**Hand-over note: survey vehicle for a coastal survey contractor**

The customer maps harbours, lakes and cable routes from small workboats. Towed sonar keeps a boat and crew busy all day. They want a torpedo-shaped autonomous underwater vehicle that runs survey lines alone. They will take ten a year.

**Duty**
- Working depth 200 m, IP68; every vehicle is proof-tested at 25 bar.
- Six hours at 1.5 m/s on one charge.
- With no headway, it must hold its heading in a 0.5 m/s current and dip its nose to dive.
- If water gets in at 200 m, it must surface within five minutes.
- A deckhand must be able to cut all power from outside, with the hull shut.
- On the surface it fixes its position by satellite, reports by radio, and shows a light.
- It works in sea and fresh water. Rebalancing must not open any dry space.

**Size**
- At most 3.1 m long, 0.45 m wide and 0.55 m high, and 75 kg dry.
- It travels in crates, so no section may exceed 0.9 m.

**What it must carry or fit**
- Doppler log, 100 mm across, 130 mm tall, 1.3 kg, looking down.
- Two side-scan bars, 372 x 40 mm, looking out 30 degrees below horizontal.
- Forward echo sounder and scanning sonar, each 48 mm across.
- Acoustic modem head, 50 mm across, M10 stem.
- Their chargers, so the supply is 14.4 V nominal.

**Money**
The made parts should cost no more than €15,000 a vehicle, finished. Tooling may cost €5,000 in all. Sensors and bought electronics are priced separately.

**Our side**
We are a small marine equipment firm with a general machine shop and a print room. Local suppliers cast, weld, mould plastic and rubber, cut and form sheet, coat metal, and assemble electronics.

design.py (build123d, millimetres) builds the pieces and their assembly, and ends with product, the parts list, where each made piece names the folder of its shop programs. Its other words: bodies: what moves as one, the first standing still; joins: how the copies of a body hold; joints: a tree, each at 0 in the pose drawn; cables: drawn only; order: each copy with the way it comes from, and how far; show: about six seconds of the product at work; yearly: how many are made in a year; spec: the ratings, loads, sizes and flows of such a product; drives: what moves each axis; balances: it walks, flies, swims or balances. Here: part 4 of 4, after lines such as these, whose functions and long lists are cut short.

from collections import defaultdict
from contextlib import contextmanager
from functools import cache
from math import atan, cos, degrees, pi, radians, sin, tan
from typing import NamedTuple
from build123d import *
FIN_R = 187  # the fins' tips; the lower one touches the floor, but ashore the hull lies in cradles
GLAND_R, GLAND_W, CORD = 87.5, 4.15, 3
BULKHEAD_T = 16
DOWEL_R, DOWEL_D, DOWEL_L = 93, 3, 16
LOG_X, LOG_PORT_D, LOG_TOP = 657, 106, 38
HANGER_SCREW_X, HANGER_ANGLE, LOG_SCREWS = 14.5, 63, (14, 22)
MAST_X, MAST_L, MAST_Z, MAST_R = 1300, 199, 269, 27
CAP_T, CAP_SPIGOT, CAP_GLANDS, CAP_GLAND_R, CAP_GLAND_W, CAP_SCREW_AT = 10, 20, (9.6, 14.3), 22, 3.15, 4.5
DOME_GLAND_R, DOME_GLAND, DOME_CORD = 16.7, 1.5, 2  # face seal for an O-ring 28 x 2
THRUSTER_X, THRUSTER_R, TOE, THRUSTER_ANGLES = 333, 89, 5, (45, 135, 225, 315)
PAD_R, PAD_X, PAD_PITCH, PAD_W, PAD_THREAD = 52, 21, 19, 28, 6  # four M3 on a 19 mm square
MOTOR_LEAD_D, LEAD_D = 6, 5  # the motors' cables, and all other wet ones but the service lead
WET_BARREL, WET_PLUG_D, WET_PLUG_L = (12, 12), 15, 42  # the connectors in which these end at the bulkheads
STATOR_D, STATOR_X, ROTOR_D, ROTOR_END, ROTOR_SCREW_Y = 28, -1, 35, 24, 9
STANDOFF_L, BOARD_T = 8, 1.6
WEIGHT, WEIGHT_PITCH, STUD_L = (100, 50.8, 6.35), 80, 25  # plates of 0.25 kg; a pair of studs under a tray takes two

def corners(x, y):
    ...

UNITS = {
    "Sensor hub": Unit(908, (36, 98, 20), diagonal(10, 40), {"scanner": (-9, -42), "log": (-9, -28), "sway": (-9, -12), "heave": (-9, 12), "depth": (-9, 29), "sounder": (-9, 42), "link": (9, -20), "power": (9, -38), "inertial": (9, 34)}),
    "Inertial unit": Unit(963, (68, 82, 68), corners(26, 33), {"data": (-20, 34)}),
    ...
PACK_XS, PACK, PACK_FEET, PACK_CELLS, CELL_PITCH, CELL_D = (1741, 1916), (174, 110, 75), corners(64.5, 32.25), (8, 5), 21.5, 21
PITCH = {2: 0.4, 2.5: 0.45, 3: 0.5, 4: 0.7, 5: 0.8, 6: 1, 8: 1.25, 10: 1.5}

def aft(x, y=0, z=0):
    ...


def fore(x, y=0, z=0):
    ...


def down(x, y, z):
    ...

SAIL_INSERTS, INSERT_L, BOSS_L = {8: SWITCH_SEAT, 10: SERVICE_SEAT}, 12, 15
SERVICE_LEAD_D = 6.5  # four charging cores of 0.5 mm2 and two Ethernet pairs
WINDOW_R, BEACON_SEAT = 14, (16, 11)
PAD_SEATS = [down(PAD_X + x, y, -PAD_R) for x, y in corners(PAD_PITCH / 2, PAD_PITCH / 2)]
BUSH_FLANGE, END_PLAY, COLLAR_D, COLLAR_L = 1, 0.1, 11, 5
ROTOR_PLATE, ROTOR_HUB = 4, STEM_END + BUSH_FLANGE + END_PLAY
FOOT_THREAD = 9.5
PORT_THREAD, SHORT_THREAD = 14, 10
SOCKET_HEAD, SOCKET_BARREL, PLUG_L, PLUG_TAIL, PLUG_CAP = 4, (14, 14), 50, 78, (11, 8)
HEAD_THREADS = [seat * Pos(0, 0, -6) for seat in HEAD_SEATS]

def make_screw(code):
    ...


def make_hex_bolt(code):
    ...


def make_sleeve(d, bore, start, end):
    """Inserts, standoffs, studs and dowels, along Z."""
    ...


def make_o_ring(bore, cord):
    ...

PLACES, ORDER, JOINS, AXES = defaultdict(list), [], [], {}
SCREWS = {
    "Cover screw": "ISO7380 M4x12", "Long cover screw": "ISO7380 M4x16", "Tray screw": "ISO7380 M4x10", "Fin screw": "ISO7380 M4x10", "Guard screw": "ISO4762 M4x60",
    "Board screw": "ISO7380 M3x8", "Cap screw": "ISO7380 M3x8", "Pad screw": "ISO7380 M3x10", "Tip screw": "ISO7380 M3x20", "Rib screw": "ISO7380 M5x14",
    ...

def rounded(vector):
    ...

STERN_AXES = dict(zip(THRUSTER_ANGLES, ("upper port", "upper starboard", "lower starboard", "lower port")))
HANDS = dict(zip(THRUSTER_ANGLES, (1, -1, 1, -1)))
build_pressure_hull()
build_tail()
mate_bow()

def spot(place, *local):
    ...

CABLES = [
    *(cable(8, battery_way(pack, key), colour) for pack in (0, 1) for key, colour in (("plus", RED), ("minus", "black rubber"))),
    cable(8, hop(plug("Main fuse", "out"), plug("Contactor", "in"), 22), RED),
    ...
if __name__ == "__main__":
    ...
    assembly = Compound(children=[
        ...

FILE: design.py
        *[place * make_sleeve(5, 0, 0, STUD_L) for place in PLACES["Weight stud"]],  # Weight stud
        *[place * make_sleeve(4.2, 3, 0, STANDOFF_L) for place in PLACES["Standoff"]],  # Standoff
        *[place * make_sleeve(4, 3, -5, 0) for place in PLACES["Insert M3"]],  # Insert M3
        *[place * make_sleeve(5, 4, -8, 0) for place in PLACES["Insert M4"]],  # Insert M4
        *[place * make_sleeve(9, 8, -INSERT_L, 0) for place in PLACES["Insert M8"]],  # Insert M8
        *[place * make_sleeve(11, 10, -INSERT_L, 0) for place in PLACES["Insert M10"]],  # Insert M10
        *[place * make_sleeve(DOWEL_D, 0, 0, DOWEL_L) for place in PLACES["Dowel"]],  # Dowel
        *[place * make_o_ring(2 * GLAND_R, CORD) for place in PLACES["Hull O-ring"]],  # Hull O-ring
        *[place * make_o_ring(2 * CAP_GLAND_R, 2.5) for place in PLACES["Mast O-ring"]],  # Mast O-ring
        *[place * make_o_ring(7.5, 1.5) for place in PLACES["Stub O-ring"]],  # Stub O-ring
        *[place * make_o_ring(2 * WINDOW_R, DOME_CORD) for place in PLACES["Dome O-ring"]],  # Dome O-ring
        *[place * make_screw(SCREWS["Cover screw"]) for place in PLACES["Cover screw"]],  # Cover screw
        *[place * make_screw(SCREWS["Long cover screw"]) for place in PLACES["Long cover screw"]],  # Long cover screw
        *[place * make_screw(SCREWS["Tray screw"]) for place in PLACES["Tray screw"]],  # Tray screw
        *[place * make_screw(SCREWS["Fin screw"]) for place in PLACES["Fin screw"]],  # Fin screw
        *[place * make_screw(SCREWS["Guard screw"]) for place in PLACES["Guard screw"]],  # Guard screw
        *[place * make_screw(SCREWS["Board screw"]) for place in PLACES["Board screw"]],  # Board screw
        *[place * make_screw(SCREWS["Cap screw"]) for place in PLACES["Cap screw"]],  # Cap screw
        *[place * make_screw(SCREWS["Pad screw"]) for place in PLACES["Pad screw"]],  # Pad screw
        *[place * make_screw(SCREWS["Tip screw"]) for place in PLACES["Tip screw"]],  # Tip screw
        *[place * make_screw(SCREWS["Rib screw"]) for place in PLACES["Rib screw"]],  # Rib screw
        *[place * make_screw(SCREWS["Band screw"]) for place in PLACES["Band screw"]],  # Band screw
        *[place * make_screw(SCREWS["Hull screw"]) for place in PLACES["Hull screw"]],  # Hull screw
        *[place * make_screw(SCREWS["Drive screw"]) for place in PLACES["Drive screw"]],  # Drive screw
        *[place * make_screw(SCREWS["Log screw"]) for place in PLACES["Log screw"]],  # Log screw
        *[place * make_screw(SCREWS["Bracket screw"]) for place in PLACES["Bracket screw"]],  # Bracket screw
        *[place * make_screw(SCREWS["Tie bar screw"]) for place in PLACES["Tie bar screw"]],  # Tie bar screw
        *[place * make_screw(SCREWS["Lock screw"]) for place in PLACES["Lock screw"]],  # Lock screw
        *[place * make_screw(SCREWS["Collar screw"]) for place in PLACES["Collar screw"]],  # Collar screw
        *[place * make_screw(SCREWS["Arm screw"]) for place in PLACES["Arm screw"]],  # Arm screw
        *[place * make_screw(SCREWS["Grille screw"]) for place in PLACES["Grille screw"]],  # Grille screw
        *[place * make_screw(SCREWS["Carrier screw"]) for place in PLACES["Carrier screw"]],  # Carrier screw
        *[place * make_screw(SCREWS["Anode screw"]) for place in PLACES["Anode screw"]],  # Anode screw
        *[place * make_screw(SCREWS["Dome screw"]) for place in PLACES["Dome screw"]],  # Dome screw
        *[place * make_screw(SCREWS["Trim screw"]) for place in PLACES["Trim screw"]],  # Trim screw
        *[place * make_hex_bolt(SCREWS["Trim bolt"]) for place in PLACES["Trim bolt"]],  # Trim bolt
    ])

YELLOW, BLACK, STAINLESS, FOAM = "#ebe636 paint", "black plastic", "stainless steel", "#d8c9a0 plastic"
GREY_BAND, ANODISED, BLACK_ANODISED = "#c2c4c8 anodised", "#6f7276 anodised", "#1b1b1d anodised"
MADE = {
    "Navigation hull": ("aluminium 6061-T6", YELLOW),
    "Centre hull": ("aluminium 6061-T6", YELLOW),
    "Battery hull": ("aluminium 6061-T6", YELLOW),
    "Aft hull": ("aluminium 6061-T6", YELLOW),
    "Half band": ("aluminium 6061-T6", GREY_BAND),
    "Joint ring": ("aluminium 6061-T6", ANODISED),
    "Front bulkhead": ("aluminium 6061-T6", ANODISED),
    "Rear bulkhead": ("aluminium 6061-T6", ANODISED),
    "Rim ring": ("aluminium 6061-T6", ANODISED),
    "Bow tie bar": ("aluminium 6061-T6", ANODISED),
    "Sensor tie bar": ("aluminium 6061-T6", ANODISED),
    "Bow strap": ("aluminium 6061-T6", ANODISED),
    "Sensor strap": ("aluminium 6061-T6", ANODISED),
    "Nose shell": ("ASA", YELLOW),
    "Nose tip": ("acetal (POM)", BLACK),
    "Head saddle": ("ASA", BLACK),
    "Guard ring": ("stainless steel 316", STAINLESS),
    "Guard post": ("stainless steel 316", STAINLESS),
    "Upper bow cover": ("ASA", YELLOW),
    "Lower bow cover": ("ASA", YELLOW),
    "Upper sensor cover": ("ASA", YELLOW),
    "Lower sensor cover": ("ASA", YELLOW),
    "Sway tunnel": ("ASA", BLACK),
    "Heave tunnel": ("ASA", BLACK),
    "Grille": ("ASA", "#70747a plastic"),
    "Log hanger": ("acetal (POM)", BLACK),
    "Nose foam": ("foam", FOAM),
    "Sensor foam": ("foam", FOAM),
    "Tail foam": ("foam", FOAM),
    "Navigation tray": ("aluminium 5052-H32", "aluminium"),
    "Centre tray": ("aluminium 5052-H32", "aluminium"),
    "Battery tray": ("aluminium 5052-H32", "aluminium"),
    "Aft tray": ("aluminium 5052-H32", "aluminium"),
    "End disc": ("acetal (POM)", "white plastic"),
    "Trim weight": ("stainless steel 316", STAINLESS),
    "Bay board": ("FR4", "green plastic"),
    "Safety board": ("FR4", "green plastic"),
    "Mast board": ("FR4", "green plastic"),
    "Sail": ("ASA", BLACK),
    "Sail post": ("aluminium 6061-T6", ANODISED),
    "Mast tube": ("acrylic", "clear"),
    "Strobe dome": ("acrylic", "clear"),
    "Front cap": ("aluminium 6061-T6", BLACK_ANODISED),
    "Rear cap": ("aluminium 6061-T6", BLACK_ANODISED),
    "Mast carrier": ("ASA", "grey plastic"),
    "Tail rib": ("aluminium 5052-H32", ANODISED),
    "Tail hub": ("aluminium 6061-T6", ANODISED),
    "Tail shell": ("ASA", YELLOW),
    "Fin": ("ASA", BLACK),
    "Thruster bracket": ("aluminium 6061-T6", BLACK_ANODISED),
    "Guard spacer": ("stainless steel 316", STAINLESS),
    "Crown foam": ("foam", FOAM),
    "Trim shim": ("stainless steel 316", STAINLESS),
    "Dome retainer": ("aluminium 5052-H32", BLACK_ANODISED),
    "Keel fin": ("ASA", BLACK),
}


def thread(male, d, place, length, pitch=None):
    """A bought part's thread, from a place down its Z."""
    return {"male": male, "d": d, "pitch": pitch or PITCH[d], "from": rounded(place.position), "to": rounded(spot(place, 0, 0, -length))}


def bought(what, grams, finish=BLACK, *threads, **words):
    return {"bought": what, "grams": grams, "finish": finish, **({"threads": list(threads)} if threads else {}), **words}


def feet(spots):
    return [thread(False, 4, down(x, y, 0), FOOT_THREAD) for x, y in spots]


def stub(d, length, pitch=None):
    return thread(True, d, Location(), length, pitch)


CASED = {
    "Sensor hub": ("serial device server with PWM outputs and 24 V sensor supply, 9 to 36 V 4 W", 160, "grey paint"),
    "Inertial unit": ("inertial navigation unit with compass, 24 V 6 W", 650, "blue paint"),
    "Sonar unit": ("side-scan sonar processor, two channels, 24 V 10 W", 400, "grey paint"),
    "Modem unit": ("acoustic modem electronics, 24 V 3 W", 260, "grey paint"),
    "Computer": ("fanless computer with 1 TB store, 24 V 20 W", 950, "black paint"),
    "Network switch": ("Ethernet switch, five ports, 24 V 2 W", 180, "blue paint"),
    "Converter": ("DC-DC converter 9 to 36 V in, 24 V 100 W out", 260, "aluminium"),
    "Patch block": ("connector block with sixteen keyed, screened plugs, 10 A", 120, "grey plastic"),
    "Main fuse": ("fuse holder with two 80 A fuses, a common outlet and a 7.5 A tap, 32 V", 110, BLACK),
    "Contactor": ("sealed contactor 150 A, coil 9 to 36 V 2 W", 190, BLACK),
    "Bus block": ("two-pole terminal block 150 A with six ways fused at 25 A", 240, "red plastic"),
}
THRUSTER = "stock 100 mm underwater thruster (T200 type)"
MOTOR = f"motor of a {THRUSTER}: flooded, brushless, twelve poles, 6 to 20 V 350 W"
WET_POLES = {"Motor": "three poles 25 A", "Sensor": "six poles 3 A"}
BOUGHT = {
    **{name: bought(*row, *feet(UNITS[name].feet)) for name, row in CASED.items()},
    "Stator": bought(MOTOR, 62, "copper"),
    "Rotor": bought(MOTOR, 58, "blackened steel", *(thread(False, 3, aft(ROTOR_END, y), ROTOR_PLATE) for y in (-ROTOR_SCREW_Y, ROTOR_SCREW_Y))),
    "Motor base": bought(MOTOR, 30, material="PC"),
    "Bearing tube": bought(MOTOR, 24, STAINLESS, material="stainless steel 316"),
    "Motor shaft": bought(MOTOR, 9, STAINLESS, material="stainless steel 316"),
    "Bush": bought(MOTOR, 0.3, "white plastic", material="acetal (POM)"),
    "Shaft collar": bought(MOTOR, 3, STAINLESS, thread(False, 3, Pos(0, 0, COLLAR_D / 2), 3), material="stainless steel 316"),
    "Duct": bought(f"moulded duct of a {THRUSTER}", 118, BLACK, *(thread(False, 3, seat, PAD_THREAD) for seat in PAD_SEATS), material="PC"),
    "Nose cone": bought(f"moulded nose cone of a {THRUSTER}", 20, material="PC"),
    **{f"{hand} propeller": bought(f"moulded {hand.lower()}-hand propeller 76 mm of a {THRUSTER}", 24, "#14233c plastic", material="PC") for hand in ("Right", "Left")},
    "Motor drive": bought("reversible sensorless motor drive 7 to 26 V 40 A with limits for phase and supply current, in an aluminium case", 45, "blue paint"),
    "Battery module": bought("lithium-ion battery 4S10P of 21700 cells, 14.4 V 50 Ah 80 A, with protection board, thermistor and a fused charging port behind a blocking diode", 3200, "#2f6fb5 plastic", *feet(PACK_FEET)),
    **{name: bought(f"compression-gland penetrator M10 for {lead} mm cable, with face O-ring, 100 bar", 12, BLACK_ANODISED, stub(10, PORT_THREAD)) for name, lead in (("Penetrator", LEAD_D), ("Service penetrator", SERVICE_LEAD_D))},
    **{f"{kind} socket": bought(f"underwater bulkhead socket M10 with face O-ring, {poles}, 60 bar", 22, STAINLESS, stub(10, PORT_THREAD), thread(True, WET_BARREL[0], Pos(0, 0, SOCKET_HEAD + WET_BARREL[1]), WET_BARREL[1], 1)) for kind, poles in WET_POLES.items()},
    **{f"{kind} plug": bought(f"underwater plug with locking sleeve, keyed, {poles}, 60 bar", 18, BLACK, thread(False, WET_BARREL[0], down(0, 0, 0), WET_BARREL[1] + 1, 1)) for kind, poles in WET_POLES.items()},
    "Relief valve": bought("pressure relief valve M10 with face O-ring, opens outward at 0.2 bar, with a pull to vent by hand", 16, "red anodised", stub(10, PORT_THREAD)),
    "Beacon": bought("all-round LED strobe 5 V 0.2 W with its own flasher, a built-in reserve for 48 hours and a latching magnetic on-off switch", 18, "grey plastic"),
    "Depth sensor": bought("depth sensor 30 bar M10 with face O-ring, 5 V", 18, "red anodised", stub(10, BULKHEAD_T + 2)),
    "Vacuum port": bought("vacuum port M10 with check valve and sealed cap", 16, "blue anodised", stub(10, PORT_THREAD)),
    "Magnetic switch": bought("sealed latching magnetic switch M8, 24 V 0.5 A", 10, STAINLESS, stub(8, SHORT_THREAD)),
    "Service socket": bought(f"wet-mate socket M10, eight poles 5 A, moulded onto a water-blocked {SERVICE_LEAD_D} mm lead with four 0.5 mm2 cores and two data pairs", 30, "brass", stub(10, SHORT_THREAD), thread(True, 14, Pos(0, 0, SOCKET_HEAD + SOCKET_BARREL[1]), SOCKET_BARREL[1], 1)),
    "Service plug": bought("wet-mate plug with locking sleeve and capped tail", 35, "black plastic", thread(False, 14, fore(0), SOCKET_BARREL[1] + 1, 1)),
    "Acoustic head": bought("acoustic modem transducer 50 mm, M10 with face O-ring", 260, BLACK, stub(10, PORT_THREAD)),
    "Sonar bar": bought("side-scan sonar transducer 372 mm, potted, with a 10 mm cable stub", 480, "#202226 plastic"),
    "Doppler log": bought("Doppler velocity log 1 MHz, 300 m, 24 V 2 W", 1300, BLACK, *(thread(False, 5, Pos(x, y, LOG_TOP), 13) for x, y in corners(*LOG_SCREWS))),
    "Echo sounder": bought("forward echo sounder, 300 m, 24 V 1 W", 190),
    "Scanning sonar": bought("miniature scanning sonar, 300 m, 24 V 3 W", 280, BLACK, *(thread(False, 4, place, 8) for place in HEAD_THREADS)),
    "Leak probe": bought("self-adhesive leak probe", 1, "yellow plastic"),
    "Anode": bought("zinc anode, a disc 36 x 7 for one M5 screw", 48, "zinc steel", material="zinc"),
    "Grommet": bought("grommet for a 6 mm hole", 0.3, "black rubber", material="rubber EPDM"),
    "Cable tie": bought("cable tie 4.8 x 250, UV-proof", 1.5, BLACK, material="PA6", flexible=True),
    **{name: {"bought": code, "finish": STAINLESS, "material": "stainless steel 316"} for name, code in SCREWS.items()},
    "Clinch nut": {"bought": "CLINCH M4"},
    "Weight nut": {"bought": "ISO7040 M5", "finish": STAINLESS, "material": "stainless steel 316"},
    "Weight stud": {"bought": f"STUD M5x{STUD_L}"},
    "Standoff": {"bought": "STANDOFF M3x8"},
    "Insert M3": {"bought": "INSERT M3x5"},
    "Insert M4": {"bought": "INSERT M4x8"},
    **{f"Insert M{size}": {"bought": f"INSERT M{size}x{INSERT_L}"} for size in SAIL_INSERTS},
    "Dowel": {"bought": "ISO2338 3x16", "finish": STAINLESS, "material": "stainless steel 316"},
    "Hull O-ring": {"bought": "ORING 175x3", "material": "rubber NBR"},
    "Mast O-ring": {"bought": "ORING 44x2.5", "material": "rubber NBR"},
    "Stub O-ring": {"bought": "ORING 7.5x1.5", "material": "rubber NBR"},
    "Dome O-ring": {"bought": "ORING 28x2", "material": "rubber NBR"},
}
PIECES = {name: {"folder": name.lower().replace(" ", "_"), "material": material, "finish": finish} for name, (material, finish) in MADE.items()} | BOUGHT
RATED, PEAK, TOP_SPEED = 0.5, 0.7, 3800 * 6  # N m, N m, degrees a second


def thrust(turns, sway=0, heave=0):
    stern = {STERN_AXES[a]: -360 * n * HANDS[a] for a, n in zip(THRUSTER_ANGLES, turns)}
    return {"move": {**stern, "sway": 360 * sway, "heave": 360 * heave}, "seconds": 1.5, "steady": True}


product = {
    "name": "Modular survey AUV",
    "yearly": 10,
    "pieces": PIECES,
    "bodies": {"frame": ["Front bulkhead-1"], **{f"{name} propeller": axis["turning"] for name, axis in AXES.items()}},
    "joins": JOINS,  # the knurled inserts are melted into their holes
    "joints": [{"name": name, "type": "hinge", "on": "frame", "moves": f"{name} propeller", "at": axis["at"], "axis": axis["axis"]} for name, axis in AXES.items()],
    "drives": [{"joint": name, "by": axis["motor"], "rated": RATED, "peak": PEAK, "speed": TOP_SPEED} for name, axis in AXES.items()],
    "balances": True,  # it swims
    "cables": CABLES,
    "order": ORDER,  # a lead that passes a gland or a 10 mm port gets its plug's housing afterwards, on the bench
    "show": [thrust((2, 2, 1, 1), 0, 3), thrust((6, 6, 5, 5), 0, 3), thrust((5, 9, 8, 4), 3, 3), thrust((4, 8, 7, 3), 1, 0)],
    "spec": {
        "grams": 64000,
        "size": [2790, 2 * FIN_R, FIN_R + MAST_Z + MAST_R],
        "volts": 14.4,
        "ip": 68,
        "depth_m": 200,
        "loads": [{"on": f"Duct-{k + 1}", "newtons": 51, "way": [-1, 0, 0], "at": AXES[name]["at"]} for k, name in enumerate(STERN_AXES.values())],
    },
}
